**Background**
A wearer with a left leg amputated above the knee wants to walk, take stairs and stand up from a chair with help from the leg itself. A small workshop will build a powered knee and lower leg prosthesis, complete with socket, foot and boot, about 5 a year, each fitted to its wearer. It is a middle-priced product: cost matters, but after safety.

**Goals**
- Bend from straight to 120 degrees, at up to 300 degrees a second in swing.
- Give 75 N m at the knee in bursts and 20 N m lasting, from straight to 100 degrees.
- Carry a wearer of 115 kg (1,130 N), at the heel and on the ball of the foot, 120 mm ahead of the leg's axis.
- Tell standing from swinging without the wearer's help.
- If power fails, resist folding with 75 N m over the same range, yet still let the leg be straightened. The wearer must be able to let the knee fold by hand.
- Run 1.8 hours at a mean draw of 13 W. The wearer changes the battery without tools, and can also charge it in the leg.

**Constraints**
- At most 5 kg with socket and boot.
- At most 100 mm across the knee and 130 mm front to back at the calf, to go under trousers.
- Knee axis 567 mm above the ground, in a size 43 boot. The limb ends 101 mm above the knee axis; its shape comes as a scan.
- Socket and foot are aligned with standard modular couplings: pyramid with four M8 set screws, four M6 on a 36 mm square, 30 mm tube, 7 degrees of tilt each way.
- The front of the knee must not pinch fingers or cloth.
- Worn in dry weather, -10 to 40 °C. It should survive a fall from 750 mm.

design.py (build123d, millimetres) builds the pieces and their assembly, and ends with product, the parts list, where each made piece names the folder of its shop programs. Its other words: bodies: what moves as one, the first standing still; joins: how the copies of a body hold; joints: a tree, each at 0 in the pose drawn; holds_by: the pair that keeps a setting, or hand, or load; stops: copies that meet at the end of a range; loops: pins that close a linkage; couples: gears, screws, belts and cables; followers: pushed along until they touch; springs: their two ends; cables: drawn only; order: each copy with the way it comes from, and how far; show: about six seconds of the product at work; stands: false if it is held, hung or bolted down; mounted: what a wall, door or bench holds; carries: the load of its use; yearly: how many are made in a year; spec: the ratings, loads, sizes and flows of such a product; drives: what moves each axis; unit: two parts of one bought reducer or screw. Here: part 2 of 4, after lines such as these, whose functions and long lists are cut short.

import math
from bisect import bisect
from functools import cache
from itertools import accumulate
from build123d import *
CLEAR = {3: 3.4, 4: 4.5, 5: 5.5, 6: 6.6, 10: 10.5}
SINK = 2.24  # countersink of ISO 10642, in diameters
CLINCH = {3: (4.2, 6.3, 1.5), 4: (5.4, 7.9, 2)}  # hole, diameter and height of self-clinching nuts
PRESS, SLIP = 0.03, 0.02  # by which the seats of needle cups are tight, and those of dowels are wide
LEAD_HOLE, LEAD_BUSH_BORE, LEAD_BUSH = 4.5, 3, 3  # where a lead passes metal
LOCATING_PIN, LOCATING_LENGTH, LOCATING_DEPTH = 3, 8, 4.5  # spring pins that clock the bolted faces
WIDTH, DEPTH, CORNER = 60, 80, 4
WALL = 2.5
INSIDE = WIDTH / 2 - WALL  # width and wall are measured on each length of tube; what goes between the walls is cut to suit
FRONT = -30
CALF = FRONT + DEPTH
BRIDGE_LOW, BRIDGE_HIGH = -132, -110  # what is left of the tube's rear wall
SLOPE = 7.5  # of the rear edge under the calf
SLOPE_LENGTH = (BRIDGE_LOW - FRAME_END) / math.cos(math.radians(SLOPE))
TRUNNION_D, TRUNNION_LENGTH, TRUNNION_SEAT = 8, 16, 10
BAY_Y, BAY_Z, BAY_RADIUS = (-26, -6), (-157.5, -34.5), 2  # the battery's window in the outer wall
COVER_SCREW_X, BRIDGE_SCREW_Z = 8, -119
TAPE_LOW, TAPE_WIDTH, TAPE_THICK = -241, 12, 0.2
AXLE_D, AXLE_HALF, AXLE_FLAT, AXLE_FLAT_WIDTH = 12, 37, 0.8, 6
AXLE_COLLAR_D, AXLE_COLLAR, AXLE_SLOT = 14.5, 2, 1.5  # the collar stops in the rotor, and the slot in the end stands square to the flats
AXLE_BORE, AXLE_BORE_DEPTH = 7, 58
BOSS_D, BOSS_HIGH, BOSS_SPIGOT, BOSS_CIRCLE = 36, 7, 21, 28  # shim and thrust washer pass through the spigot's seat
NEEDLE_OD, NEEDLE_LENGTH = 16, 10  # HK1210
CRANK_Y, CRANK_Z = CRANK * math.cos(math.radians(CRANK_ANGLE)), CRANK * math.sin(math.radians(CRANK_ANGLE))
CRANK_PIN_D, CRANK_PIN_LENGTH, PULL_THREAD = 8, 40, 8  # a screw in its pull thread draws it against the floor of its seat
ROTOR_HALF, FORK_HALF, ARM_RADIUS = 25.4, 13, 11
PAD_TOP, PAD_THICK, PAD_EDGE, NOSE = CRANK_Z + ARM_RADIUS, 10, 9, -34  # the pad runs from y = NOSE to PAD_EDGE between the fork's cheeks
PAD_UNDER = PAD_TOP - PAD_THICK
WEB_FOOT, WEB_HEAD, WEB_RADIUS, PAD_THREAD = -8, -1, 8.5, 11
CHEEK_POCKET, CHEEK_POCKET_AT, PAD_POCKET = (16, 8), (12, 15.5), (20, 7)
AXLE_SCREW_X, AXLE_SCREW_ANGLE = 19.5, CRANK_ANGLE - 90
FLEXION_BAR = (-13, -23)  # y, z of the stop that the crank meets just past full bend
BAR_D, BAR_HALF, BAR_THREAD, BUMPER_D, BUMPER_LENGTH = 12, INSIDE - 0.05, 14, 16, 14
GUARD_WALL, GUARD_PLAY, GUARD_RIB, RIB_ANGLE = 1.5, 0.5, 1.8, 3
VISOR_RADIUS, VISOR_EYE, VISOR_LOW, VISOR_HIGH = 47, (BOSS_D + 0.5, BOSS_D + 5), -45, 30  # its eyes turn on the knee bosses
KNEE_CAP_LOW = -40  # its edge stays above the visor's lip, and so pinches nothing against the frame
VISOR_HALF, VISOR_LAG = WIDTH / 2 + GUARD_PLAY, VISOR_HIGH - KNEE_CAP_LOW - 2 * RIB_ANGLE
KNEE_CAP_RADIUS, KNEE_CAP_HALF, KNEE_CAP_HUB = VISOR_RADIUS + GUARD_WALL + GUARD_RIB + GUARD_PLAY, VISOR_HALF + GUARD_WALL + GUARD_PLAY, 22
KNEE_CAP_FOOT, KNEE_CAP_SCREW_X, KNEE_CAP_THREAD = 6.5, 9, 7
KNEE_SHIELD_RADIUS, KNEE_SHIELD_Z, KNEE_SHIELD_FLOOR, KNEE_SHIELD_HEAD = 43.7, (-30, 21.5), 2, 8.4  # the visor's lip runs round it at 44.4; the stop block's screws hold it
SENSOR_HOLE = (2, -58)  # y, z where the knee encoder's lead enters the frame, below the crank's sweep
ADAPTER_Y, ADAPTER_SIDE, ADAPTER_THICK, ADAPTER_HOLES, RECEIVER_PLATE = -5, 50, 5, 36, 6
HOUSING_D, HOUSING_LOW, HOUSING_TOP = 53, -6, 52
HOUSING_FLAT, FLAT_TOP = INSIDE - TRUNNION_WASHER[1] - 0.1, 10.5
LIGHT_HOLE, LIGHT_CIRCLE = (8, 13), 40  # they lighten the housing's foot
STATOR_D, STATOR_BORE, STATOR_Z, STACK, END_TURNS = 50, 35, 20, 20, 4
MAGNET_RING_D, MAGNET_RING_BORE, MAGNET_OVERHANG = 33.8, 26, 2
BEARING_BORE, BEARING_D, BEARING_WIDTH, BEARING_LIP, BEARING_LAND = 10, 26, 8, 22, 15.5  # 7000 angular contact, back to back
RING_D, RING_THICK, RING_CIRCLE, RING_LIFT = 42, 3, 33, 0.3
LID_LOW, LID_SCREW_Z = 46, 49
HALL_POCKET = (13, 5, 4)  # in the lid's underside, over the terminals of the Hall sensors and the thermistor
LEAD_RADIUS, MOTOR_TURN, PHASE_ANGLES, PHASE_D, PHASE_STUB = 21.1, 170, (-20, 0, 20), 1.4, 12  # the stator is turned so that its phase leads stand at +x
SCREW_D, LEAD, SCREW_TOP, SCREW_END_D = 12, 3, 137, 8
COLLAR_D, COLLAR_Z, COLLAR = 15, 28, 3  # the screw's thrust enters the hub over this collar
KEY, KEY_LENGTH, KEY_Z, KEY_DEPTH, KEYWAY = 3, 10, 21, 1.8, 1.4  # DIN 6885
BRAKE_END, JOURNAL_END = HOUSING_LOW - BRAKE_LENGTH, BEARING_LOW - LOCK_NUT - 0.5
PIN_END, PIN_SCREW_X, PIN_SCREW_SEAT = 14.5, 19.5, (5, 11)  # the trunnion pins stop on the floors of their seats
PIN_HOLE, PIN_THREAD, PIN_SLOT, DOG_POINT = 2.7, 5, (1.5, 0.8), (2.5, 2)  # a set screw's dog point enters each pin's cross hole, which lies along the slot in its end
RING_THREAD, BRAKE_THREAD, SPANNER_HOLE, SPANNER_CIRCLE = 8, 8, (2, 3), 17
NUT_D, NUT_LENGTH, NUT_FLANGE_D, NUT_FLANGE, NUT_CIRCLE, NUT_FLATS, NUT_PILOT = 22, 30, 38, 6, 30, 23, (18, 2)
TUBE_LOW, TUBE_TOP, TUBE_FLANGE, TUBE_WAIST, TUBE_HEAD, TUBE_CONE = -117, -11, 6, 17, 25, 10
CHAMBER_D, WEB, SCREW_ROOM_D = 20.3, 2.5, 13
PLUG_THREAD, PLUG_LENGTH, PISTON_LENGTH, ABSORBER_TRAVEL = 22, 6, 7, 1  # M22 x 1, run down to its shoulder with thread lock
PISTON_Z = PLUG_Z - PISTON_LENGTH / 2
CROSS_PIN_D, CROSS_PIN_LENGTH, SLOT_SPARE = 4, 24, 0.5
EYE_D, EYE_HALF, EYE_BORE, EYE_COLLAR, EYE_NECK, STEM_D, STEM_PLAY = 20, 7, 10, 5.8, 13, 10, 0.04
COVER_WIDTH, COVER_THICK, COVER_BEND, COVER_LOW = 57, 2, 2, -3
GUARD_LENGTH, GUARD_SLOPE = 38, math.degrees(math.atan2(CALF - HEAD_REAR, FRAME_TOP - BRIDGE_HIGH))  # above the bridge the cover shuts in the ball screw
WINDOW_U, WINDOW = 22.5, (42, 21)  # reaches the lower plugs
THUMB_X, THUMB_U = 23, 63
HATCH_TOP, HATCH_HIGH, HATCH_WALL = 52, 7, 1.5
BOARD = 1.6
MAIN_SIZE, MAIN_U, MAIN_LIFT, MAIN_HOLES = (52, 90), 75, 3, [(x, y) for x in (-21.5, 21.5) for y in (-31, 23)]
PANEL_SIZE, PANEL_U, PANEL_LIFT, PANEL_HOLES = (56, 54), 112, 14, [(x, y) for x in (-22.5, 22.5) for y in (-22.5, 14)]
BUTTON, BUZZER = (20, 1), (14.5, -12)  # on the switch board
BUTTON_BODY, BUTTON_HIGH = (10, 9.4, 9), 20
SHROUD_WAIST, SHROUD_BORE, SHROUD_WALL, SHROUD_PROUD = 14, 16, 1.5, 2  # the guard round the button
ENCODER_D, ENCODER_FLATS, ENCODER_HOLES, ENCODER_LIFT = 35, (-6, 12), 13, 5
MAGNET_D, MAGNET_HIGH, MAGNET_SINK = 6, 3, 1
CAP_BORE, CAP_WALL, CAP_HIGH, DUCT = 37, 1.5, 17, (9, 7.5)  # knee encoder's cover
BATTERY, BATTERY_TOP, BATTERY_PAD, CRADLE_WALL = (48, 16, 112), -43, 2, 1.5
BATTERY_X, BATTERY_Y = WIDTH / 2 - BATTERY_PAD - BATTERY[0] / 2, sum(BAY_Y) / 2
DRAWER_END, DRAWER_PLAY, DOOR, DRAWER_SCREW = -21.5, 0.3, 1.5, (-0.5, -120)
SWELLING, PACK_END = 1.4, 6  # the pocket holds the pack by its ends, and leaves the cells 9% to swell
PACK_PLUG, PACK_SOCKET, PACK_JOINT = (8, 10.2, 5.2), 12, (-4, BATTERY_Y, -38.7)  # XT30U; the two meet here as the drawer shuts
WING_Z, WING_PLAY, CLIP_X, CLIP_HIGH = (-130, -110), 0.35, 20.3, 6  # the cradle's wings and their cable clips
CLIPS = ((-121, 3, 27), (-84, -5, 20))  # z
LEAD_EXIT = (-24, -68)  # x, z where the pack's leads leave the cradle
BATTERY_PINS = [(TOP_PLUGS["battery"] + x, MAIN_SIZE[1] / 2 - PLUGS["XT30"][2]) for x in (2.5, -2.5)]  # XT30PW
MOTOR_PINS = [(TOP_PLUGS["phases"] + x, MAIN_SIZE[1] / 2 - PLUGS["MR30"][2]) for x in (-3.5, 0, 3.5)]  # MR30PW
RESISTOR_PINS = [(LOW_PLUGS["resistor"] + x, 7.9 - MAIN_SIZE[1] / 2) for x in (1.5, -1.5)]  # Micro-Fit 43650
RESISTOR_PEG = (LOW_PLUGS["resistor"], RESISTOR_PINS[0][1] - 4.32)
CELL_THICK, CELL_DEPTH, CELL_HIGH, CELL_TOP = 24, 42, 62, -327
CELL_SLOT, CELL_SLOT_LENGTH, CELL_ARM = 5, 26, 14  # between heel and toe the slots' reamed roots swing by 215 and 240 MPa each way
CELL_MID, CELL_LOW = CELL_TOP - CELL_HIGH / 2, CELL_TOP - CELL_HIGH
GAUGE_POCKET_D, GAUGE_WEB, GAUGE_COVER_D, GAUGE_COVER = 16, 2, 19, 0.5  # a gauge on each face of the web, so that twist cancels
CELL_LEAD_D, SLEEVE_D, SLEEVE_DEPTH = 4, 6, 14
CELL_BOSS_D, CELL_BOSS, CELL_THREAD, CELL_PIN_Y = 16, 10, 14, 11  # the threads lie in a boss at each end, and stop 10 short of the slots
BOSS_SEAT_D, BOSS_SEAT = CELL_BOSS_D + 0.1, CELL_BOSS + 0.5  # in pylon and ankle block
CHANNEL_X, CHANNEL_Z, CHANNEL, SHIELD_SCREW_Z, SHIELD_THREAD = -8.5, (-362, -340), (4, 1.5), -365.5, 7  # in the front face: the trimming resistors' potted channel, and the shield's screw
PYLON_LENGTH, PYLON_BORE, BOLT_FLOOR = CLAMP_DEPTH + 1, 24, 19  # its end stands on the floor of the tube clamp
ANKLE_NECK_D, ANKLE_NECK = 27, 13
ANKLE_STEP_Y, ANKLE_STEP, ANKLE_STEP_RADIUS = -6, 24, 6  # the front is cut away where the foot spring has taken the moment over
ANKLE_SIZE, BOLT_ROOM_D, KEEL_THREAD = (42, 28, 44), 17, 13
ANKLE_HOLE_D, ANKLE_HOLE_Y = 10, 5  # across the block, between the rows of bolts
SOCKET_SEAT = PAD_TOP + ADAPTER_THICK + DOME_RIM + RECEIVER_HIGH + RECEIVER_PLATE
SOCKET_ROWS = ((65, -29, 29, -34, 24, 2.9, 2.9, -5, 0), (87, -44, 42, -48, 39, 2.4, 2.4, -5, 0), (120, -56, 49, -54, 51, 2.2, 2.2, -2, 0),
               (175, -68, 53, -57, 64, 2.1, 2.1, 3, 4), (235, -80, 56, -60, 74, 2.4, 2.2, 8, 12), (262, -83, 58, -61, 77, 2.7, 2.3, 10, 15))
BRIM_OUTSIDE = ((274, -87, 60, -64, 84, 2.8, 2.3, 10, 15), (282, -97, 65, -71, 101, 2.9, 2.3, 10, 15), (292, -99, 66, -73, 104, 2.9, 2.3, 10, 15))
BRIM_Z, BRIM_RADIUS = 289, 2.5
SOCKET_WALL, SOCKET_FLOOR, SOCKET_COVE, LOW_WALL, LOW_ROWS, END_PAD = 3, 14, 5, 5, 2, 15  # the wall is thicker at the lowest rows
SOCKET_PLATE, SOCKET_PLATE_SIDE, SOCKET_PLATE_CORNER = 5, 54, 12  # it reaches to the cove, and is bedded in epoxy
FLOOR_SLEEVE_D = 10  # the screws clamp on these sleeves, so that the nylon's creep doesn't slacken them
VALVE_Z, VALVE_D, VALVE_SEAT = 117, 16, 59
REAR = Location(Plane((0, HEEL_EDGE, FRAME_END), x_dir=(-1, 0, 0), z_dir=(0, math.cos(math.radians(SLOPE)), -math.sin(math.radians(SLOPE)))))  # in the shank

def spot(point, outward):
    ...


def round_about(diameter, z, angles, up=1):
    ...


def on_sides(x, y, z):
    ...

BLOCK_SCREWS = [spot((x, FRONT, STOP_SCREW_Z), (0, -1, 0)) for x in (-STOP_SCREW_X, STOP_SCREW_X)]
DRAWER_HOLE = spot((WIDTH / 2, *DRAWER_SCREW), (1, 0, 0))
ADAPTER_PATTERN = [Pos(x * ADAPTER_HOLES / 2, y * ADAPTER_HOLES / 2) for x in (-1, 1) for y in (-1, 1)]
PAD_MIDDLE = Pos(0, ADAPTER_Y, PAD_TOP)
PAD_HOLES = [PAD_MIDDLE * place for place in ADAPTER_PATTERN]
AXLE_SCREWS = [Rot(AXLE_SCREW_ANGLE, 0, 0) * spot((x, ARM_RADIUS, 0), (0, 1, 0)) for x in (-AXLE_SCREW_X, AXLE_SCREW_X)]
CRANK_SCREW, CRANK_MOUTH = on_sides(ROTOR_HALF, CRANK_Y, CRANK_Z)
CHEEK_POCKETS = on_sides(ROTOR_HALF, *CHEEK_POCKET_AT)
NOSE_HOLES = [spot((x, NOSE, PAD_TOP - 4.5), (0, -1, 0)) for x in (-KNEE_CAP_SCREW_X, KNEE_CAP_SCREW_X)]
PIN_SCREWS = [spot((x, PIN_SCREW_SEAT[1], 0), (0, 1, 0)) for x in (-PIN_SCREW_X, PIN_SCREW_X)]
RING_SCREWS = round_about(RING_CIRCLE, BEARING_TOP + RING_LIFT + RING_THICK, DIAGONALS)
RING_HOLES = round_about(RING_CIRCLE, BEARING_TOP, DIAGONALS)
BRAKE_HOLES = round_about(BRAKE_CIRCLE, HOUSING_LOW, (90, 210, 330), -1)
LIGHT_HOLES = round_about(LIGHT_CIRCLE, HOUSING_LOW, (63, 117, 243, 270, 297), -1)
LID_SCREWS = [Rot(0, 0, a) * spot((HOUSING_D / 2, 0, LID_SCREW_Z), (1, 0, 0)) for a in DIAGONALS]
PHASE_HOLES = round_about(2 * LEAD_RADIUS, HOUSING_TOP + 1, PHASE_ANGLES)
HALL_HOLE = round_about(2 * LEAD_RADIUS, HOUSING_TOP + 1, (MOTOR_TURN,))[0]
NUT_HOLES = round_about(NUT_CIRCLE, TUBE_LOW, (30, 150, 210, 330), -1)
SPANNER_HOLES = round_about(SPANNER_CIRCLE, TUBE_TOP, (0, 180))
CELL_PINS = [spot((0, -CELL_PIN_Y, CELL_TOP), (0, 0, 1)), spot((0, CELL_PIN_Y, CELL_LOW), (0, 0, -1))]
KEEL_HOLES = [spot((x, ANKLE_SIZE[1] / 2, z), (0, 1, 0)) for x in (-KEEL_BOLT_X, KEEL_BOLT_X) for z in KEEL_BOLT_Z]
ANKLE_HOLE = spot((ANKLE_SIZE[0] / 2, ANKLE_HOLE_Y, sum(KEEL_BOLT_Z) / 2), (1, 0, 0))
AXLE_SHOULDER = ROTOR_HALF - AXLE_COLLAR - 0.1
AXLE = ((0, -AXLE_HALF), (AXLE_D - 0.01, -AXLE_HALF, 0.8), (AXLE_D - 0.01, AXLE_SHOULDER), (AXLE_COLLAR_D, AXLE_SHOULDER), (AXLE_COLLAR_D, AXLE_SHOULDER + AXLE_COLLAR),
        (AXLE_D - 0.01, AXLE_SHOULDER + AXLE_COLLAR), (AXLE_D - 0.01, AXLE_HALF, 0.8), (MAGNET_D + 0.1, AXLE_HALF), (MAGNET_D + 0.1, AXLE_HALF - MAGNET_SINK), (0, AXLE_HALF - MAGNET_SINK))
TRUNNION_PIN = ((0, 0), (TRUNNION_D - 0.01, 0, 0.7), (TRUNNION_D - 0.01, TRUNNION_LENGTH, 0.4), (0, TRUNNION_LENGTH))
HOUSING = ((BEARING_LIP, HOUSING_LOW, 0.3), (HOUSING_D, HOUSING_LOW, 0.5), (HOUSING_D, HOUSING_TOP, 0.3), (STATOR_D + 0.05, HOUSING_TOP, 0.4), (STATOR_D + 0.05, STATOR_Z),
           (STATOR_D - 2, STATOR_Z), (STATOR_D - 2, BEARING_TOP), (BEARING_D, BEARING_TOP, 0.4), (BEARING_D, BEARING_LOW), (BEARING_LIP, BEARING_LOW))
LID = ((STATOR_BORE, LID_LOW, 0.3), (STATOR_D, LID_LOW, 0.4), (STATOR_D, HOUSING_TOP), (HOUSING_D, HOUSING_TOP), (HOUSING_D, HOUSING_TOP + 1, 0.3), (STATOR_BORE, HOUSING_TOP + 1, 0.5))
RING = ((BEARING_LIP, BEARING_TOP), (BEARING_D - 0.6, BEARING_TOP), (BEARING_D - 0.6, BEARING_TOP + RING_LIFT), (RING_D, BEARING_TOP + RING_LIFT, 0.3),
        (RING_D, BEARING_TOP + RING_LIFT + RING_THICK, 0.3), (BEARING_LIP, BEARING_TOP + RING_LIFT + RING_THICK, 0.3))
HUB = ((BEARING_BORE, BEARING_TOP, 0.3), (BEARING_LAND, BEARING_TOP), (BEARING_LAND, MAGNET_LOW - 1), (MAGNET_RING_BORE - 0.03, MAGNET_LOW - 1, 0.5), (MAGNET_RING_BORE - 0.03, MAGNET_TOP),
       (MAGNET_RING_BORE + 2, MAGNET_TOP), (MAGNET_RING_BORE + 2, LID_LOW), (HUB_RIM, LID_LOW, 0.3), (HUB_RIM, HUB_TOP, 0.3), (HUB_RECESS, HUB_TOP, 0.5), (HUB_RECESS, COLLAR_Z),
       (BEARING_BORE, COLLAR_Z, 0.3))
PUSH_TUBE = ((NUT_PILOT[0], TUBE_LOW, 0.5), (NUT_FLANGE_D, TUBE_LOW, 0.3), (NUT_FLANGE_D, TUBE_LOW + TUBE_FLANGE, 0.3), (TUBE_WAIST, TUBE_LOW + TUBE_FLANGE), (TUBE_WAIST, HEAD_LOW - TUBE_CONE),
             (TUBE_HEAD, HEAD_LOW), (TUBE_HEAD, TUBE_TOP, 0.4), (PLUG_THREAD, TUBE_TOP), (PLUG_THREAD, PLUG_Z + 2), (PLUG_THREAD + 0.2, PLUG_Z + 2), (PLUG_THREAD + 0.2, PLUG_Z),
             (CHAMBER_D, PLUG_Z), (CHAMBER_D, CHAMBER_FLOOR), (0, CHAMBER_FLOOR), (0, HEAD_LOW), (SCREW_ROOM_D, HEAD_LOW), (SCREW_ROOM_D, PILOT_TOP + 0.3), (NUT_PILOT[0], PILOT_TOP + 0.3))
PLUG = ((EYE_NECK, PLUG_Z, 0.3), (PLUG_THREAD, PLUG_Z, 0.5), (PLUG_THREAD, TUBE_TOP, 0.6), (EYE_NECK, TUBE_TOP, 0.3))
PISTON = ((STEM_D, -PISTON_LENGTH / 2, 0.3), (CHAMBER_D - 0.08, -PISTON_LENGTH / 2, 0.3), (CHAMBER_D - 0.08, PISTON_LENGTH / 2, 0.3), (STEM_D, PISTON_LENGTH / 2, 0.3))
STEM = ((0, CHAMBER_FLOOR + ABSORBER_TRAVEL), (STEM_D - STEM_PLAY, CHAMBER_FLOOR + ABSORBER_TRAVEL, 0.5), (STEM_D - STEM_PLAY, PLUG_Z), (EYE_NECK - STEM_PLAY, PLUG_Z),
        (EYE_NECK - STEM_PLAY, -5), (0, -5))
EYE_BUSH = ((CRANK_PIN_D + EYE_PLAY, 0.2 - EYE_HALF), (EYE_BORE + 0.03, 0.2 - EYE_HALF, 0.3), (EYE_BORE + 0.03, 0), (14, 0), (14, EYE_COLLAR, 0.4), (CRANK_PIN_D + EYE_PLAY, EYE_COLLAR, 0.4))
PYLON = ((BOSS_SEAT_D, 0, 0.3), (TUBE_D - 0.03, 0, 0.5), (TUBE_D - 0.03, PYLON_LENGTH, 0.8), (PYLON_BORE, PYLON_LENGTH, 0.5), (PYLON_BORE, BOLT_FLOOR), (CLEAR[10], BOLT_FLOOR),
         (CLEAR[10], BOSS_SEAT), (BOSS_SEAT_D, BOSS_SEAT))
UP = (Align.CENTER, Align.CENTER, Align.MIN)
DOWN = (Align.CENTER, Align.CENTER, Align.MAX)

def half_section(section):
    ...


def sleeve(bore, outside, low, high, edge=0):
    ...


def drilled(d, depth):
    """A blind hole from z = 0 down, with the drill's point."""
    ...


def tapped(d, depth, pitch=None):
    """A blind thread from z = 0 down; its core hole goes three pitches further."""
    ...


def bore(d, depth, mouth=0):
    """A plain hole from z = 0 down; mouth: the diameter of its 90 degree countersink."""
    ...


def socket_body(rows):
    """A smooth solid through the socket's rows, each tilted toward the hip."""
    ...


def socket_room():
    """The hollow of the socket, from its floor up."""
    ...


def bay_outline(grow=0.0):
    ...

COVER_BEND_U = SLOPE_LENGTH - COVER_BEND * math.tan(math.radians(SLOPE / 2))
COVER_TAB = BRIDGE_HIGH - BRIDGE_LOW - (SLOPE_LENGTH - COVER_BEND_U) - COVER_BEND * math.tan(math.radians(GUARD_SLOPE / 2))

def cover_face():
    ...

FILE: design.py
def cover_tab():
    """The flat that lies on the bridge, between the bends."""
    with BuildSketch() as tab:
        Rectangle(COVER_WIDTH, COVER_TAB, align=(Align.CENTER, Align.MIN))
        with Locations(*[(x, BRIDGE_SCREW_Z - BRIDGE_LOW - SLOPE_LENGTH + COVER_BEND_U) for x in (-COVER_SCREW_X, COVER_SCREW_X)]):
            Circle(CLEAR[4] / 2, mode=Mode.SUBTRACT)
    return tab.sketch


def cover_guard():
    with BuildSketch() as guard:
        Rectangle(COVER_WIDTH, GUARD_LENGTH, align=(Align.CENTER, Align.MIN))
        fillet(guard.vertices().group_by(Axis.Y)[-1], 4)
    return guard.sketch


def make_rear_cover():
    """It also ties the base's rear edge to the bridge, against the moment at toe-off, and takes the heat of the transistors."""
    with BuildPart() as cover:
        extrude(cover_face(), amount=COVER_THICK)
        place = Pos()
        for length, angle, flat in ((COVER_BEND_U, SLOPE, cover_tab()), (COVER_TAB, GUARD_SLOPE, cover_guard())):
            place *= Pos(0, length, -COVER_BEND)
            revolve(cover.faces().sort_by(Axis.Y)[-1], Axis(place.position, (-1, 0, 0)), angle)
            place *= Rot(-angle, 0, 0) * Pos(0, 0, COVER_BEND)
            extrude(place * flat, amount=COVER_THICK)
    return cover.part


def make_service_cover():
    low, sill = COVER_LOW - 1, WINDOW_U - WINDOW[1] / 2
    with BuildPart() as hatch:
        with BuildSketch(Plane.XY.offset(0.3)):
            with Locations((0, (low + HATCH_TOP) / 2)):
                RectangleRounded(WIDTH, HATCH_TOP - low, 2)
        extrude(amount=HATCH_HIGH - 0.3)
        chamfer(hatch.faces().sort_by(Axis.Z)[-1].edges(), 1)
        with Locations((0, (low + HATCH_TOP) / 2, 0)):
            Box(WIDTH - 7, HATCH_TOP - low - 4, HATCH_HIGH - HATCH_WALL, align=UP, mode=Mode.SUBTRACT)
        with Locations((0, low, 0)):  # the skirts go down beside the rear cover
            Box(COVER_WIDTH + 0.6, 80, COVER_THICK, align=(Align.CENTER, Align.MIN, Align.MIN), mode=Mode.SUBTRACT)
        with BuildSketch(Plane.XY.offset(COVER_THICK)):  # ears for the thumb screws
            with Locations(*[(x, (HATCH_TOP - 1 + THUMB_U + 4) / 2) for x in (-THUMB_X, THUMB_X)]):
                RectangleRounded(9, THUMB_U + 5 - HATCH_TOP, 1)
            with Locations((-THUMB_X, THUMB_U), (THUMB_X, THUMB_U)):
                Circle(CLEAR[3] / 2, mode=Mode.SUBTRACT)
        extrude(amount=2)
        with BuildSketch(Plane.YZ):  # hooks behind the window's sill
            Polygon((sill + 0.4, HATCH_HIGH - 1), (sill + 0.4, -0.3), (sill - 1.2, -0.3), (sill - 1.2, -1.8), (sill + 2.4, -1.8), (sill + 2.4, HATCH_HIGH - 1), align=None)
        extrude(amount=10, both=True)
    return hatch.part


def make_tape():
    """It ends at the frame's rear edges, so that the rear cover comes off."""
    with BuildPart() as tape:
        with BuildSketch(Plane.XY.offset(TAPE_LOW)):
            with Locations((0, FRONT + DEPTH / 2)):
                RectangleRounded(WIDTH + 2 * TAPE_THICK, DEPTH + 2 * TAPE_THICK, CORNER + TAPE_THICK)
                RectangleRounded(WIDTH, DEPTH, CORNER, mode=Mode.SUBTRACT)
        extrude(amount=TAPE_WIDTH)
        split(bisect_by=Plane(REAR), keep=Keep.BOTTOM)
    return tape.part


BATTERY_PLACE = Pos(BATTERY_X, BATTERY_Y, BATTERY_TOP - BATTERY[2] / 2)
AHEAD = (Align.MIN, Align.CENTER, Align.CENTER)
BEHIND = (Align.MAX, Align.CENTER, Align.CENTER)


def make_battery_cradle():
    """The chute in which the battery's drawer runs."""
    (bar_y, bar_z), half, (low, high), back = FLEXION_BAR, INSIDE - WING_PLAY, BAY_Z, BAY_Y[1] + CRADLE_WALL
    with BuildPart() as cradle:
        with BuildSketch(Plane.XY.offset(low - CRADLE_WALL)) as plan:
            Polygon((-half, FRONT + WALL), (half, FRONT + WALL), (half, back), (-half, back), align=None)
            fillet(plan.vertices().group_by(Axis.Y)[0], CORNER - WALL)
        extrude(amount=high - low + 2 * CRADLE_WALL)
        extrude(bay_outline(), amount=INSIDE, both=True, mode=Mode.SUBTRACT)
        with Locations((0, BAY_Y[0], (low + high) / 2)):  # in front only a lip stays at each end
            Box(WIDTH, 4, high - low - 12, mode=Mode.SUBTRACT)
        with BuildSketch(Plane.XZ.offset(-back)):  # behind, it is open for the ball nut's flange
            with Locations((0, high - 20)):
                RectangleRounded(NUT_FLANGE_D - 4, high - low, 4, align=(Align.CENTER, Align.MAX))
            with Locations(LEAD_EXIT):
                SlotOverall(14, 3, rotation=90)
        extrude(amount=CRADLE_WALL + 0.5, mode=Mode.SUBTRACT)
        with Locations((PACK_JOINT[0] - 0.3, BATTERY_Y, high)):  # the socket's seat, with a shoulder behind it
            Box(PACK_SOCKET + 1.2, PACK_PLUG[1] + 4, high - PACK_JOINT[2] + PACK_PLUG[2] / 2, align=(Align.MAX, Align.CENTER, Align.MAX))
        with Locations(PACK_JOINT):
            Box(PACK_SOCKET, PACK_PLUG[1] + 0.2, PACK_PLUG[2], align=BEHIND, mode=Mode.SUBTRACT)
            Box(2 * PACK_SOCKET, PACK_PLUG[1] - 2, PACK_PLUG[2], align=BEHIND, mode=Mode.SUBTRACT)
        with BuildSketch(Plane.YZ):  # the hanger on the flexion stop
            with Locations((bar_y, bar_z)):
                Circle(BAR_D / 2 + 2.3)
                Rectangle(BAR_D, bar_z - high - 1, align=(Align.CENTER, Align.MAX))
                Circle(BAR_D / 2 + 0.15, mode=Mode.SUBTRACT)
        extrude(amount=BAR_HALF - BUMPER_LENGTH - 1, both=True)
        for side in (-1, 1):
            with Locations((side * (half - CRADLE_WALL / 2), BAY_Y[1], WING_Z[0])):  # wings that bear on the bridge and hold the chute forward
                Box(CRADLE_WALL, CALF - WALL - WING_PLAY - BAY_Y[1], WING_Z[1] - WING_Z[0], align=(Align.CENTER, Align.MIN, Align.MIN))
            for z, start, end in CLIPS:  # they keep the leads' slack off the push rod
                with BuildSketch(Plane.XY.offset(z - CLIP_HIGH / 2)):
                    with Locations((side * (CLIP_X + half) / 2, (start + end) / 2)):
                        Rectangle(half - CLIP_X, end - start)
                        RectangleRounded(half - CLIP_X - 2.4, end - start - 3, 1, mode=Mode.SUBTRACT)
                    with Locations((side * CLIP_X, (start + end) / 2)):
                        Rectangle(4, 1.2, mode=Mode.SUBTRACT)
                extrude(amount=CLIP_HIGH)
        with Locations(DRAWER_HOLE * Pos(0, 0, -WALL)):  # boss for the threaded insert
            Cylinder(4.5, INSIDE - CLIP_X, align=DOWN)
            Cylinder(2, INSIDE - CLIP_X, align=DOWN, mode=Mode.SUBTRACT)
    return cradle.part


def make_battery_drawer():
    """The pack's case and the door of its window, in one."""
    (screw_y, screw_z), (low, high), front = DRAWER_SCREW, BAY_Z, BAY_Y[0] + DRAWER_PLAY
    with BuildPart() as drawer:
        extrude(Pos(DRAWER_END) * bay_outline(-DRAWER_PLAY), amount=WIDTH / 2 - DRAWER_END)
        with Locations(BATTERY_PLACE * Pos(WIDTH / 2 - BATTERY_X)):
            Box(WIDTH, BATTERY[1] + 0.4, BATTERY[2] + 0.4, align=BEHIND, mode=Mode.SUBTRACT)
            Box(WIDTH, BATTERY[1] + SWELLING, BATTERY[2] - 2 * PACK_END, align=BEHIND, mode=Mode.SUBTRACT)
        with Locations((PACK_JOINT[0], BATTERY_Y, PACK_JOINT[2] + PACK_PLUG[2] / 2)):  # the plug's seat
            Box(PACK_PLUG[0], PACK_PLUG[1] + 0.2, 2 * PACK_PLUG[2], align=(Align.MIN, Align.CENTER, Align.MAX), mode=Mode.SUBTRACT)
        with Locations((WIDTH / 2, BATTERY_Y, PACK_JOINT[2] + PACK_PLUG[2] / 2)):  # the way of the pack's leads, through the roof from end to end
            Box(WIDTH, PACK_PLUG[1] - 2, 2 * PACK_PLUG[2], align=(Align.MAX, Align.CENTER, Align.MAX), mode=Mode.SUBTRACT)
        with Locations((PACK_JOINT[0], BATTERY_Y, BATTERY_TOP + 1.4)):  # passes under the cradle's socket
            Box(WIDTH, WIDTH, 10, align=(Align.MAX, Align.CENTER, Align.MIN), mode=Mode.SUBTRACT)
        with BuildSketch(Plane.YZ.offset(WIDTH / 2)):  # the door, with its ear
            with Locations((front, (low + high) / 2)):
                RectangleRounded(BAY_Y[1] + 1.5 - front, high - low + 4, 3, align=(Align.MIN, Align.CENTER))
            with Locations((screw_y - 3, screw_z)):
                SlotCenterToCenter(6, 10)
            with Locations(DRAWER_SCREW):
                Circle(CLEAR[3] / 2, mode=Mode.SUBTRACT)
        extrude(amount=DOOR)
        with BuildSketch(Plane.XY.offset((low + high) / 2)):  # a flared rib to pull it by
            with Locations((WIDTH / 2 + DOOR, BAY_Y[1] - 4)):
                Polygon((0, -1), (5, -2.5), (5, 2.5), (0, 1), align=None)
        extrude(amount=30)
    return drawer.part


def make_encoder_cover():
    board_top, (width, low), bend = BOSS_HIGH + ENCODER_LIFT + BOARD, DUCT, Vector(SENSOR_HOLE) / 2
    with BuildPart() as cover:
        for grow, less, mode in ((CAP_WALL, 0, Mode.ADD), (0, CAP_WALL, Mode.SUBTRACT)):
            with BuildSketch(Plane.XY.offset(0.3)):
                Circle(CAP_BORE / 2 + grow)
                SlotCenterPoint(bend / 2, bend, width + 2 * grow)
            extrude(amount=CAP_HIGH - less - 0.3, mode=mode)
            with BuildSketch(Plane.XY.offset(0.3)):  # the duct, down the outer wall
                SlotCenterPoint(bend, SENSOR_HOLE, width - 2 + 2 * grow)
            extrude(amount=low - less - 0.3, mode=mode)
        Cylinder(VISOR_EYE[1] / 2 + 3, GUARD_WALL + 2 * GUARD_PLAY, align=UP, mode=Mode.SUBTRACT)  # room for the visor's eye
        with BuildSketch(Plane.XY.offset(board_top)):  # posts that bear on the board
            with Locations((-ENCODER_HOLES, 0), (ENCODER_HOLES, 0)):
                Circle(3.5)
        extrude(amount=CAP_HIGH - CAP_WALL - board_top)
        with Locations((-ENCODER_HOLES, 0, CAP_HIGH), (ENCODER_HOLES, 0, CAP_HIGH)):
            Hole(CLEAR[3] / 2)
    return cover.part


GUARD_SCREW = PANEL_HOLES[-1]


def make_button_guard():
    """Its rim stands above the stop button, so that a finger presses it and furniture doesn't."""
    screw, step, top = Vector(GUARD_SCREW) - Vector(BUTTON), BUTTON_BODY[2] + 1, BUTTON_HIGH + SHROUD_PROUD
    with BuildPart() as guard:
        with BuildSketch():  # the foot, under a screw of the board
            SlotCenterPoint(screw / 2, screw, 7)
            Circle(SHROUD_WAIST / 2, mode=Mode.SUBTRACT)
            with Locations(screw):
                Circle(CLEAR[3] / 2, mode=Mode.SUBTRACT)
        extrude(amount=2)
        revolve(half_section(((SHROUD_WAIST, 0), (SHROUD_BORE, 0), (SHROUD_BORE, step), (SHROUD_BORE + 2 * SHROUD_WALL, step + SHROUD_WALL), (SHROUD_BORE + 2 * SHROUD_WALL, top, 0.4),
                              (SHROUD_BORE, top, 0.3), (SHROUD_BORE, step + SHROUD_WALL + 1), (SHROUD_WAIST, step + SHROUD_WALL))), Axis.Z)
    return guard.part


# ---------------------------------------------------------------- thigh
def rotor_outline():
    with BuildSketch(Plane.YZ) as outline:
        SlotCenterPoint((CRANK_Y / 2, CRANK_Z / 2), (CRANK_Y, CRANK_Z), 2 * ARM_RADIUS)
        Polygon((WEB_FOOT, 0), (0, 0), (CRANK_Y, CRANK_Z), (CRANK_Y, PAD_TOP), (NOSE, PAD_TOP), (NOSE, PAD_UNDER), (WEB_HEAD, PAD_UNDER), align=None)
        fillet([v for v in outline.vertices() if math.hypot(v.X - WEB_HEAD, v.Y - PAD_UNDER) < 0.1 or (-8 < v.X < -3 and 5 < v.Y < 15)], WEB_RADIUS)
    return outline.sketch


CRANK_SEAT, COLLAR_SEAT = ROTOR_HALF + CRANK_PIN_LENGTH / 2, AXLE_COLLAR_D + 0.3


def make_knee_rotor():
    with BuildPart() as rotor:
        extrude(rotor_outline(), amount=ROTOR_HALF, both=True)
        with Locations((0, 0, PAD_UNDER)):  # the fork, in which the push rod swings
            Box(2 * FORK_HALF, 90, 50, align=DOWN, mode=Mode.SUBTRACT)
        with BuildSketch(Plane.XY.offset(PAD_UNDER)):
            with Locations((0, PAD_EDGE)):
                RectangleRounded(2 * FORK_HALF, 50, WEB_RADIUS, align=(Align.CENTER, Align.MIN))
        extrude(amount=PAD_THICK, mode=Mode.SUBTRACT)
        inner, outer = on_sides(ROTOR_HALF, 0, 0)
        for place, hole in ((inner, bore(AXLE_D, 2 * ROTOR_HALF, AXLE_D + 1)), (outer, bore(COLLAR_SEAT, ROTOR_HALF - AXLE_SHOULDER)),
                            (CRANK_MOUTH, bore(CRANK_PIN_D + SLIP, CRANK_SEAT - 0.5, CRANK_PIN_D + 1)), (CRANK_MOUTH, bore(CRANK_PIN_D - 0.15, CRANK_SEAT)),
                            (CRANK_SCREW, bore(CLEAR[5], ROTOR_HALF, 5 * SINK))):
            with Locations(place):
                add(hole, mode=Mode.SUBTRACT)
        with Locations(*CHEEK_POCKETS):
            add(bore(*CHEEK_POCKET), mode=Mode.SUBTRACT)
        with Locations(PAD_MIDDLE):
            add(bore(*PAD_POCKET), mode=Mode.SUBTRACT)
        with Locations(*PAD_HOLES[0::2]):
            add(bore(6, PAD_THICK), mode=Mode.SUBTRACT)
        with Locations(*PAD_HOLES[1::2]):
            add(tapped(6, PAD_THREAD), mode=Mode.SUBTRACT)
        with Locations(*AXLE_SCREWS):
            add(bore(5, ARM_RADIUS - 3), mode=Mode.SUBTRACT)
        with Locations(*NOSE_HOLES):
            add(tapped(3, KNEE_CAP_THREAD), mode=Mode.SUBTRACT)
    return rotor.part


def guard_point(radius, angle):
    return -radius * math.cos(math.radians(angle)), radius * math.sin(math.radians(angle))


def guard_sector(inner, outer, low, high):
    """A part of a ring about the knee axis."""
    with BuildSketch(Plane.YZ) as sector:
        Circle(outer)
        Circle(inner, mode=Mode.SUBTRACT)
        Polygon((0, 0), *(guard_point(2 * outer, angle) for angle in (high, (low + high) / 2, low)), align=None, mode=Mode.INTERSECT)
    return sector.sketch


def make_knee_cap():
    """With the visor it shuts the gap over the extension stop, in front and at both sides, over the whole range."""
    outer, half = KNEE_CAP_RADIUS + GUARD_WALL, KNEE_CAP_HALF + GUARD_WALL
    with BuildPart() as cap:
        extrude(guard_sector(KNEE_CAP_HUB, outer, KNEE_CAP_LOW, math.degrees(math.atan2(PAD_TOP, -WEB_FOOT))), amount=half, both=True)
        split(bisect_by=Plane.XY.offset(PAD_TOP), keep=Keep.BOTTOM)
        Cylinder(KNEE_CAP_RADIUS, 2 * KNEE_CAP_HALF, rotation=(0, 90, 0), mode=Mode.SUBTRACT)
        extrude(guard_sector(KNEE_CAP_RADIUS - GUARD_RIB, outer, KNEE_CAP_LOW, KNEE_CAP_LOW + RIB_ANGLE), amount=half, both=True)  # the rib that lifts the visor
        with Locations((0, NOSE, PAD_UNDER + 1)):  # its foot on the rotor's nose
            Box(2 * KNEE_CAP_HALF, outer, PAD_THICK, align=(Align.CENTER, Align.MIN, Align.MIN), mode=Mode.SUBTRACT)
            Box(2 * half, KNEE_CAP_FOOT, PAD_THICK - 1, align=(Align.CENTER, Align.MAX, Align.MIN))
        with Locations(*NOSE_HOLES):
            Cylinder(CLEAR[3] / 2, KNEE_CAP_FOOT, align=UP, mode=Mode.SUBTRACT)
    return cap.part


def make_knee_visor():
    """It sinks back by its own weight, until its lip lies on the frame."""
    (eye, hub), outer, half = VISOR_EYE, VISOR_RADIUS + GUARD_WALL, VISOR_HALF + GUARD_WALL
    lip_y, lip_z = guard_point(outer, VISOR_LOW)
    with BuildPart() as visor:
        extrude(guard_sector(eye / 2, outer, VISOR_LOW, VISOR_HIGH), amount=half, both=True)
        Cylinder(hub / 2, 2 * half, rotation=(0, 90, 0))
        Cylinder(eye / 2, 2 * half, rotation=(0, 90, 0), mode=Mode.SUBTRACT)
        Cylinder(VISOR_RADIUS, 2 * VISOR_HALF, rotation=(0, 90, 0), mode=Mode.SUBTRACT)
        extrude(guard_sector(VISOR_RADIUS, outer + GUARD_RIB, VISOR_HIGH - RIB_ANGLE, VISOR_HIGH), amount=half, both=True)  # the rib by which the cap lifts it
        with Locations((0, FRONT, lip_z)):
            Box(2 * half, FRONT - lip_y, GUARD_WALL, align=(Align.CENTER, Align.MAX, Align.MIN))
    return visor.part


def shield_outline(inset=0.0):
    low, high = KNEE_SHIELD_Z
    with BuildSketch(Plane.YZ) as outline:
        Circle(KNEE_SHIELD_RADIUS - inset)
        with Locations((FRONT, low + inset)):
            Rectangle(WIDTH, high - low - 2 * inset, align=(Align.MAX, Align.MIN), mode=Mode.INTERSECT)
    return outline.sketch


def make_knee_shield():
    """Fixed to the frame behind the visor, it leaves no room for a finger under the visor's raised lip."""
    with BuildPart() as room:  # the hollow, open toward the frame, round the seats of the screws
        extrude(shield_outline(GUARD_WALL), amount=WIDTH / 2 - GUARD_WALL, both=True)
        with Locations(*BLOCK_SCREWS):
            Cylinder(KNEE_SHIELD_HEAD / 2 + GUARD_WALL, WIDTH, align=UP, mode=Mode.SUBTRACT)
    with BuildPart() as shield:
        extrude(shield_outline(), amount=WIDTH / 2, both=True)
        add(room.part, mode=Mode.SUBTRACT)
        with Locations(*[place * Pos(0, 0, KNEE_SHIELD_FLOOR) for place in BLOCK_SCREWS]):
            Cylinder(KNEE_SHIELD_HEAD / 2, WIDTH, align=UP, mode=Mode.SUBTRACT)
            add(bore(CLEAR[4], KNEE_SHIELD_FLOOR), mode=Mode.SUBTRACT)
    return shield.part


def make_knee_axle():
    with BuildPart() as axle:
        revolve(half_section(AXLE), Axis.Z)
        with Locations(*[(0, AXLE_D / 2 - AXLE_FLAT, z) for z in (-AXLE_SCREW_X, AXLE_SCREW_X)]):  # flats for the set screws
            Box(AXLE_D, 2, AXLE_FLAT_WIDTH, align=(Align.CENTER, Align.MIN, Align.CENTER), mode=Mode.SUBTRACT)
        with Locations(spot((0, 0, -AXLE_HALF), (0, 0, -1))):
            add(drilled(AXLE_BORE, AXLE_BORE_DEPTH), mode=Mode.SUBTRACT)
        with Locations((0, 0, -AXLE_HALF)):
            Box(AXLE_SLOT, AXLE_D, AXLE_SLOT, align=UP, mode=Mode.SUBTRACT)
    return axle.part


VALVE_PLACE = spot((-VALVE_SEAT, 0, VALVE_Z), (-1, 0, 0))


def make_socket():
    floor = SOCKET_SEAT + SOCKET_FLOOR
    with BuildPart() as socket:
        add(socket_body(SOCKET_ROWS + BRIM_OUTSIDE))
        split(bisect_by=Plane(Pos(0, 0, BRIM_Z) * Rot(0, -BRIM_OUTSIDE[-1][-1], 0)), keep=Keep.BOTTOM)  # low at the groin, high over the hip
        with Locations(VALVE_PLACE):
            Cylinder(VALVE_D / 2 + 4, 12, align=DOWN)
        add(socket_room(), mode=Mode.SUBTRACT)
        split(bisect_by=Plane.XY.offset(SOCKET_SEAT))
        fillet(socket.faces().filter_by(GeomType.PLANE).sort_by(Axis.Z)[-1].edges(), BRIM_RADIUS)  # the brim lies against the skin
        with Locations(VALVE_PLACE):
            Cylinder(VALVE_D / 2 + 0.1, 16, align=DOWN, mode=Mode.SUBTRACT)
        with Locations(*[Pos(0, ADAPTER_Y, floor) * place for place in ADAPTER_PATTERN]):
            add(bore(FLOOR_SLEEVE_D + 0.2, SOCKET_FLOOR), mode=Mode.SUBTRACT)
    return socket.part


def make_socket_plate():
    with BuildPart() as plate:
        with BuildSketch():
            RectangleRounded(SOCKET_PLATE_SIDE, SOCKET_PLATE_SIDE, SOCKET_PLATE_CORNER)
            with Locations(*ADAPTER_PATTERN):
                Circle(CLEAR[6] / 2, mode=Mode.SUBTRACT)
        extrude(amount=SOCKET_PLATE)
    return plate.part


# ---------------------------------------------------------------- actuator
def make_actuator_housing():
    with BuildPart() as housing:
        revolve(half_section(HOUSING), Axis.Z)
        with Locations(*[(side * (HOUSING_FLAT + 2), 0, FLAT_TOP) for side in (-1, 1)]):  # flats that run against the trunnion washers
            Box(4, HOUSING_D, 20, align=DOWN, mode=Mode.SUBTRACT)
        with Locations(*on_sides(HOUSING_FLAT, 0, 0)):
            add(bore(TRUNNION_D + SLIP, HOUSING_FLAT - PIN_END - 0.5, TRUNNION_D + 0.8), mode=Mode.SUBTRACT)
            add(bore(TRUNNION_D - 0.15, HOUSING_FLAT - PIN_END), mode=Mode.SUBTRACT)
        with Locations(*PIN_SCREWS):
            Cylinder(PIN_SCREW_SEAT[0] / 2, HOUSING_D / 2, align=UP, mode=Mode.SUBTRACT)
            add(bore(4, PIN_SCREW_SEAT[1]), mode=Mode.SUBTRACT)
        with Locations(*RING_HOLES):
            add(tapped(3, RING_THREAD), mode=Mode.SUBTRACT)
        with Locations(*BRAKE_HOLES):
            add(tapped(3, BRAKE_THREAD), mode=Mode.SUBTRACT)
        with Locations(*LIGHT_HOLES):
            add(drilled(*LIGHT_HOLE), mode=Mode.SUBTRACT)
        with Locations(*LID_SCREWS):
            add(bore(CLEAR[3], 3), mode=Mode.SUBTRACT)
    return housing.part

def make_trunnion_pin():
    with BuildPart() as pin:
        revolve(half_section(TRUNNION_PIN), Axis.Z)
        with Locations((0, 0, PIN_SCREW_X - PIN_END)):  # square to the thrust, where the pin doesn't bend
            Cylinder(PIN_HOLE / 2, TRUNNION_D, rotation=(90, 0, 0), mode=Mode.SUBTRACT)
        with Locations((0, 0, TRUNNION_LENGTH)):  # the thread is for drawing it out
            add(tapped(4, PIN_THREAD), mode=Mode.SUBTRACT)
            Box(PIN_SLOT[0], TRUNNION_D, PIN_SLOT[1], align=DOWN, mode=Mode.SUBTRACT)
    return pin.part


def make_motor_lid():
    with BuildPart() as lid:
        revolve(half_section(LID), Axis.Z)
        with Locations(*LID_SCREWS):
            add(bore(3, 10), mode=Mode.SUBTRACT)
        with Locations(*PHASE_HOLES, HALL_HOLE):
            add(bore(LEAD_HOLE, 8), mode=Mode.SUBTRACT)
        with BuildSketch(Plane.XY.offset(LID_LOW)):
            with PolarLocations(LEAD_RADIUS, 1, MOTOR_TURN):
                SlotOverall(*HALL_POCKET[:2], rotation=90)
        extrude(amount=HALL_POCKET[2], mode=Mode.SUBTRACT)
    return lid.part


def make_bearing_ring():
    with BuildPart() as ring:
        revolve(half_section(RING), Axis.Z)
        with Locations(*RING_SCREWS):
            add(bore(CLEAR[3], RING_THICK, 3 * SINK), mode=Mode.SUBTRACT)
    return ring.part


def make_rotor_hub():
    with BuildPart() as hub:
        revolve(half_section(HUB), Axis.Z)
        Box(BEARING_BORE / 2 + KEYWAY, KEY, COLLAR_Z, align=(Align.MIN, Align.CENTER, Align.MIN), mode=Mode.SUBTRACT)  # keyway DIN 6885
    return hub.part


def make_push_tube():
    with BuildPart() as tube:
        revolve(half_section(PUSH_TUBE), Axis.Z)
        with Locations(*[(0, side * (NUT_FLATS / 2 + 5), TUBE_LOW) for side in (-1, 1)]):
            Box(NUT_FLANGE_D, 10, TUBE_FLANGE, align=UP, mode=Mode.SUBTRACT)
        with Locations(*NUT_HOLES):
            add(bore(4, TUBE_FLANGE), mode=Mode.SUBTRACT)
        with BuildSketch(Plane.YZ):  # the cross pin keeps the nut from turning, and reaches neither end of its slots
            with Locations((0, PISTON_Z - ABSORBER_TRAVEL / 2)):
                SlotCenterToCenter(ABSORBER_TRAVEL + 2 * SLOT_SPARE, CROSS_PIN_D + 0.2, rotation=90)
        extrude(amount=TUBE_HEAD, both=True, mode=Mode.SUBTRACT)
    return tube.part


def make_absorber_plug():
    with BuildPart() as plug:
        revolve(half_section(PLUG), Axis.Z)
        with Locations(*SPANNER_HOLES):
            add(drilled(*SPANNER_HOLE), mode=Mode.SUBTRACT)
    return plug.part


def make_absorber_piston():
    with BuildPart() as piston:
        revolve(half_section(PISTON), Axis.Z)
        Cylinder(CROSS_PIN_D / 2, CHAMBER_D, rotation=(0, 90, 0), mode=Mode.SUBTRACT)
    return piston.part


def make_rod_eye():
    with BuildPart() as eye:
        Sphere(EYE_D / 2)
        revolve(half_section(STEM), Axis.Z)
        with Locations(*[(side * (EYE_HALF + 5), 0, 0) for side in (-1, 1)]):
            Box(10, EYE_D, EYE_D, mode=Mode.SUBTRACT)
        with Locations(*on_sides(EYE_HALF, 0, 0)):
            add(bore(EYE_BORE, EYE_HALF, EYE_BORE + 0.8), mode=Mode.SUBTRACT)
        with Locations((0, 0, PISTON_Z)):
            Cylinder(CROSS_PIN_D / 2, STEM_D + 2, rotation=(0, 90, 0), mode=Mode.SUBTRACT)
    return eye.part


def make_eye_bush():
    with BuildPart() as bush:
        revolve(half_section(EYE_BUSH), Axis.Z)
    return bush.part


# ---------------------------------------------------------------- pylon, load cell and ankle
def make_pylon():
    with BuildPart() as pylon:
        revolve(half_section(PYLON), Axis.Z)
        with Locations(spot((0, -CELL_PIN_Y, 0), (0, 0, -1))):
            add(drilled(LOCATING_PIN, LOCATING_DEPTH), mode=Mode.SUBTRACT)
    return pylon.part


CELL_SLOTS = [(side * CELL_DEPTH / 2, CELL_MID + side * (CELL_HIGH / 2 - CELL_ARM - CELL_SLOT / 2)) for side in (-1, 1)]  # y, z of their mouths
CELL_BOLTS = [spot((0, 0, CELL_TOP), (0, 0, 1)), spot((0, 0, CELL_LOW), (0, 0, -1))]
CELL_LEAD = spot((0, CELL_DEPTH / 2, CELL_MID), (0, 1, 0))
GAUGE_SIDES = on_sides(CELL_THICK / 2, 0, CELL_MID)
SHIELD_SCREW = spot((CHANNEL_X, -CELL_DEPTH / 2, SHIELD_SCREW_Z), (0, -1, 0))


def make_cell_potting():
    with BuildPart() as potting:
        with BuildSketch(Plane.XZ.offset(CELL_DEPTH / 2)):
            SlotCenterPoint((CHANNEL_X, sum(CHANNEL_Z) / 2), (CHANNEL_X, CHANNEL_Z[1] - CHANNEL[0] / 2), CHANNEL[0])
        extrude(amount=-CHANNEL[1])
    return potting.part


def make_load_cell():
    with BuildPart() as cell:
        with Locations((0, 0, CELL_MID)):
            Box(CELL_THICK, CELL_DEPTH, CELL_HIGH)
        with Locations(*CELL_BOLTS):
            add(sleeve(0, CELL_BOSS_D, -1, CELL_BOSS, 0.4))
        with BuildSketch(Plane.YZ):  # an S: the upper slot opens to the rear and the lower one to the front
            with Locations(*CELL_SLOTS):
                SlotOverall(2 * CELL_SLOT_LENGTH, CELL_SLOT)
        extrude(amount=CELL_THICK / 2, both=True, mode=Mode.SUBTRACT)
        with Locations(*GAUGE_SIDES):
            add(bore(GAUGE_POCKET_D, (CELL_THICK - GAUGE_WEB) / 2), mode=Mode.SUBTRACT)
            add(bore(GAUGE_COVER_D, GAUGE_COVER), mode=Mode.SUBTRACT)
        with Locations(*[place * Pos(0, 0, CELL_BOSS) for place in CELL_BOLTS]):
            add(tapped(10, CELL_THREAD), mode=Mode.SUBTRACT)
        add(make_cell_potting(), mode=Mode.SUBTRACT)
        with Locations(SHIELD_SCREW):
            add(tapped(3, SHIELD_THREAD), mode=Mode.SUBTRACT)
        with Locations(*CELL_PINS):
            add(drilled(LOCATING_PIN, LOCATING_DEPTH), mode=Mode.SUBTRACT)
        with Locations(CELL_LEAD):
            add(bore(SLEEVE_D, SLEEVE_DEPTH), mode=Mode.SUBTRACT)  # it opens into both pockets
    return cell.part


def make_gauge_cover():
    with BuildPart() as cover:
        Cylinder(GAUGE_COVER_D / 2 - 0.2, GAUGE_COVER, align=UP)
    return cover.part


ANKLE_LOW = CELL_LOW - ANKLE_NECK - ANKLE_SIZE[2]


def ankle_plan():
    with BuildSketch(Plane.XY.offset(ANKLE_LOW)) as plan:
        Rectangle(*ANKLE_SIZE[:2])
        fillet(plan.vertices().group_by(Axis.Y)[0], 10)
        fillet(plan.vertices().group_by(Axis.Y)[-1], 1)
    return plan.sketch


def make_ankle_block():
    with BuildPart() as block:
        extrude(ankle_plan(), amount=ANKLE_SIZE[2])
        with BuildSketch(Plane.YZ) as step:
            with Locations((ANKLE_STEP_Y, ANKLE_LOW)):
                Rectangle(ANKLE_SIZE[1], ANKLE_STEP, align=(Align.MAX, Align.MIN))
            fillet(step.vertices().group_by(Axis.Y)[-1].sort_by(Axis.X)[-1], ANKLE_STEP_RADIUS)
        extrude(amount=ANKLE_SIZE[0] / 2, both=True, mode=Mode.SUBTRACT)
        with Locations((0, 0, CELL_LOW)):
            Cylinder(ANKLE_NECK_D / 2, ANKLE_NECK, align=DOWN)
            Hole(CLEAR[10] / 2)
            add(bore(BOSS_SEAT_D, BOSS_SEAT, BOSS_SEAT_D + 0.6), mode=Mode.SUBTRACT)
        with Locations((0, 0, CELL_LOW - BOLT_FLOOR)):
            Cylinder(BOLT_ROOM_D / 2, 60, align=DOWN, mode=Mode.SUBTRACT)
        with Locations(*KEEL_HOLES):
            add(tapped(6, KEEL_THREAD), mode=Mode.SUBTRACT)
        with Locations(ANKLE_HOLE):
            add(bore(ANKLE_HOLE_D, ANKLE_SIZE[0]), mode=Mode.SUBTRACT)
        with Locations((0, CELL_PIN_Y, CELL_LOW)):
            add(drilled(LOCATING_PIN, LOCATING_DEPTH), mode=Mode.SUBTRACT)
    return block.part


# ---------------------------------------------------------------- circuit boards, bare
def plain_board(size, holes, pins=()):
    with BuildPart() as board:
        with BuildSketch():
            RectangleRounded(*size, 2)
            with Locations(*holes):
                Circle(1.6, mode=Mode.SUBTRACT)
            for places, d in pins:
                with Locations(*places):
                    Circle(d / 2, mode=Mode.SUBTRACT)
        extrude(amount=BOARD)
    return board.part


def make_main_board():
    return plain_board(MAIN_SIZE, MAIN_HOLES, ((BATTERY_PINS + MOTOR_PINS, 1.9), (RESISTOR_PINS, 1.02), ([RESISTOR_PEG], 3)))


def make_switch_board():
    return plain_board(PANEL_SIZE, PANEL_HOLES)


def make_encoder_board():
    with BuildPart() as board:
        with BuildSketch():
            Circle(ENCODER_D / 2)
            with Locations((0, sum(ENCODER_FLATS) / 2)):
                Rectangle(ENCODER_D + 2, ENCODER_FLATS[1] - ENCODER_FLATS[0], mode=Mode.INTERSECT)
            with Locations((-ENCODER_HOLES, 0), (ENCODER_HOLES, 0)):
                Circle(1.6, mode=Mode.SUBTRACT)
        extrude(amount=BOARD)
    return board.part


# ---------------------------------------------------------------- bought: fasteners
def with_socket(section, top, across, depth):
    with BuildPart() as screw:
        revolve(half_section(section), Axis.Z)
        with BuildSketch(Plane.XY.offset(top)):
            RegularPolygon(across / 2, 6, major_radius=False)
        extrude(amount=-depth, mode=Mode.SUBTRACT)
    return screw.part


def make_button_screw(d, length):  # ISO 7380
    head, high = {3: 5.7, 4: 7.6, 5: 9.5, 6: 10.5}[d], 0.55 * d
    dome = ((head, 0.15 * high), (0.9 * head, 0.45 * high), (0.7 * head, 0.8 * high), (0.5 * head, high))
    return with_socket(((0, -length), (d, -length, 0.12 * d), (d, 0), (head, 0), *dome, (0, high)), high, {3: 2, 4: 2.5, 5: 3, 6: 4}[d], 0.35 * d)


def make_sunk_screw(d, length):  # ISO 10642
    return with_socket(((0, -length), (d, -length, 0.1 * d), (d, (1 - SINK) * d / 2), (SINK * d, 0), (0, 0)), 0, {3: 2, 5: 3, 6: 4, 10: 6}[d], 0.4 * d)


def make_cap_screw(d, length):  # ISO 4762
    head = {5: 8.5, 6: 10, 10: 16}[d]
    return with_socket(((0, -length), (d, -length, 0.6), (d, 0), (head, 0), (head, d, 0.1 * d), (0, d)), d, {5: 4, 6: 5, 10: 8}[d], 0.55 * d)


def make_set_screw(d, length):  # ISO 4026
    return with_socket(((0, -length), (d, -length, 0.6), (d, 0), (0, 0)), 0, d / 2, 0.39 * length)


def make_dog_screw():  # ISO 4028, M4 x 8
    point, length = DOG_POINT
    return with_socket(((0, -6 - length), (point, -6 - length, 0.2), (point, -6), (4, -6, 0.5), (4, 0), (0, 0)), 0, 2, 2.5)


def make_thumb_screw(length):  # DIN 464, M3
    with BuildPart() as screw:
        revolve(half_section(((0, -length), (3, -length, 0.3), (3, 0), (6, 0), (6, 5), (12, 5, 0.3), (12, 7.5, 0.3), (0, 7.5))), Axis.Z)
        with Locations((0, 0, 6.25)):
            with PolarLocations(6, 24):
                Box(0.5, 0.5, 2.5, rotation=(0, 0, 45), mode=Mode.SUBTRACT)
    return screw.part


def make_dowel(d, length):  # ISO 8735: the lead is on z = 0, and the pull thread in the other end
    with BuildPart() as pin:
        revolve(half_section(((0, 0), (d - 0.4 * d * math.tan(math.radians(15)), 0), (d, 0.2 * d), (d, length, 0.5), (0, length))), Axis.Z)
        with Locations((0, 0, length)):
            add(tapped(5, PULL_THREAD), mode=Mode.SUBTRACT)
    return pin.part


def make_spring_pin(d, length):  # ISO 8752, from z = 0 down
    with BuildPart() as pin:
        Cylinder(d / 2, length, align=DOWN)
        chamfer(pin.edges().filter_by(GeomType.CIRCLE), 0.15 * (d + 1), 0.1 * d)
        Hole(0.3 * d)
        with Locations((0, -d / 2)):
            Box(0.12 * d, d, length, align=DOWN, mode=Mode.SUBTRACT)
    return pin.part


def make_clinch_nut(d):
    hole, body, high = CLINCH[d]
    with BuildPart() as nut:
        revolve(half_section(((d, -0.9), (hole, -0.9), (hole, 0), (body, 0), (body, high), (d, high))), Axis.Z)
    return nut.part


def make_key():
    with BuildPart() as key:
        with BuildSketch():
            SlotOverall(KEY_LENGTH, KEY)
        extrude(amount=KEY)
    return key.part


KEY_SEAT = Location(Plane((BEARING_BORE / 2 - KEY_DEPTH, 0, KEY_Z), x_dir=(0, 0, 1), z_dir=(1, 0, 0)))


# ---------------------------------------------------------------- bought: bearings and drive
def make_needle_cup():
    with BuildPart() as cup:
        Cylinder(NEEDLE_OD / 2, NEEDLE_LENGTH)
        fillet(cup.edges().filter_by(GeomType.CIRCLE), 0.4)  # drawn and rolled over
        Cylinder(NEEDLE_OD / 2 - 0.5, NEEDLE_LENGTH - 1, mode=Mode.SUBTRACT)
        Hole(AXLE_D / 2 + 0.3)
    return Pos(0, 0, NEEDLE_LENGTH / 2) * cup.part


def make_needles():
    with BuildPart() as needles:
        Cylinder(14.25 / 2, NEEDLE_LENGTH - 1.2)  # the cage
        Hole(12.9 / 2)
        with PolarLocations((AXLE_D + 1.5) / 2, 22):
            Cylinder(0.74, NEEDLE_LENGTH - 2.2)
    return Pos(0, 0, NEEDLE_LENGTH / 2) * needles.part


def make_trunnion_bush():
    with BuildPart() as bush:
        revolve(half_section(((TRUNNION_D + 0.04, -4), (TRUNNION_SEAT, -4, 0.2), (TRUNNION_SEAT, 0), (15, 0), (15, 1), (TRUNNION_D + 0.04, 1, 0.5))), Axis.Z)
    return bush.part


def make_bearing_outer():
    land, seal = BEARING_LIP - 1, BEARING_LAND + 0.1
    with BuildPart() as ring:
        revolve(half_section(((land, 0), (BEARING_D, 0, 0.3), (BEARING_D, BEARING_WIDTH, 0.3), (land, BEARING_WIDTH), (land, BEARING_WIDTH - 0.5),
                              (seal, BEARING_WIDTH - 0.5), (seal, 0.5), (land, 0.5))), Axis.Z)
    return ring.part


def make_stator():
    with BuildPart() as stack:
        add(sleeve(STATOR_BORE, STATOR_D, 0, STACK, 0.3))
        with PolarLocations(STATOR_BORE / 2, 18):
            Box(2.4, 1.2, STACK, align=UP, mode=Mode.SUBTRACT)  # slot mouths
    return stack.part


def make_windings():
    with BuildPart() as windings:
        for low in (-END_TURNS, STACK):
            add(sleeve(STATOR_BORE + 2.6, STATOR_D - 3.2, low, low + END_TURNS, 1))
        with Locations((0, 0, -END_TURNS), (0, 0, STACK + END_TURNS)):
            with PolarLocations(LEAD_RADIUS, 18):
                Box(8, 0.8, 1.5 * END_TURNS, mode=Mode.SUBTRACT)  # between the coils
    return windings.part


def make_motor_leads():
    top = STACK + END_TURNS
    with BuildPart() as leads:
        add(sleeve(STATOR_BORE + 0.8, 2 * LEAD_RADIUS + 4, top, top + 1.2).split(Plane.YZ))  # the Hall sensors' board
        with Locations((0, 0, STACK + 0.2)):
            with PolarLocations(STATOR_BORE / 2 + 0.65, 3, start_angle=-12, angular_range=36):
                Box(1, 2.8, END_TURNS + 0.8, align=UP)  # the sensors reach down beside the magnets
        with Locations((LEAD_RADIUS, 0, top)):
            with GridLocations(0, 1.4, 1, 6):  # supply, three sensors and the winding's thermistor
                Box(1.2, 1.2, 1.8, align=UP)
        with Locations(*round_about(2 * LEAD_RADIUS, top, [a - MOTOR_TURN for a in PHASE_ANGLES])):
            Cylinder(PHASE_D / 2, PHASE_STUB, align=UP)
    return leads.part


def make_motor_rotor():
    with BuildPart() as rotor:
        revolve(half_section(((MAGNET_RING_BORE, -MAGNET_OVERHANG, 0.3), (MAGNET_RING_D, -MAGNET_OVERHANG), (MAGNET_RING_D, STACK + MAGNET_OVERHANG),
                              (MAGNET_RING_BORE, STACK + MAGNET_OVERHANG, 0.3))), Axis.Z)
        with Locations((0, 0, STACK / 2)):
            with PolarLocations(MAGNET_RING_D / 2, 20):
                Box(4, 0.5, STACK + 2 * MAGNET_OVERHANG, mode=Mode.SUBTRACT)  # between the magnets
    return rotor.part


def make_ball_screw():
    journal, end = BEARING_BORE - 0.01, SCREW_END_D - 0.01
    with BuildPart() as screw:
        revolve(half_section(((0, BRAKE_END + MAGNET_SINK), (MAGNET_D + 0.1, BRAKE_END + MAGNET_SINK), (MAGNET_D + 0.1, BRAKE_END), (end, BRAKE_END, 0.5), (end, JOURNAL_END),
                              (journal, JOURNAL_END, 0.5), (journal, COLLAR_Z), (COLLAR_D, COLLAR_Z), (COLLAR_D, COLLAR_Z + COLLAR, 0.3), (SCREW_D, COLLAR_Z + COLLAR),
                              (SCREW_D, SCREW_TOP, 0.5), (0, SCREW_TOP))), Axis.Z)
        with Locations(KEY_SEAT):
            add(make_key(), mode=Mode.SUBTRACT)
        with BuildSketch(Plane.XY.offset(BRAKE_END)):  # a key holds the screw here while the lock nut is tightened
            RegularPolygon(2, 6, major_radius=False)
        extrude(amount=MAGNET_SINK + 3.5, mode=Mode.SUBTRACT)
    return screw.part
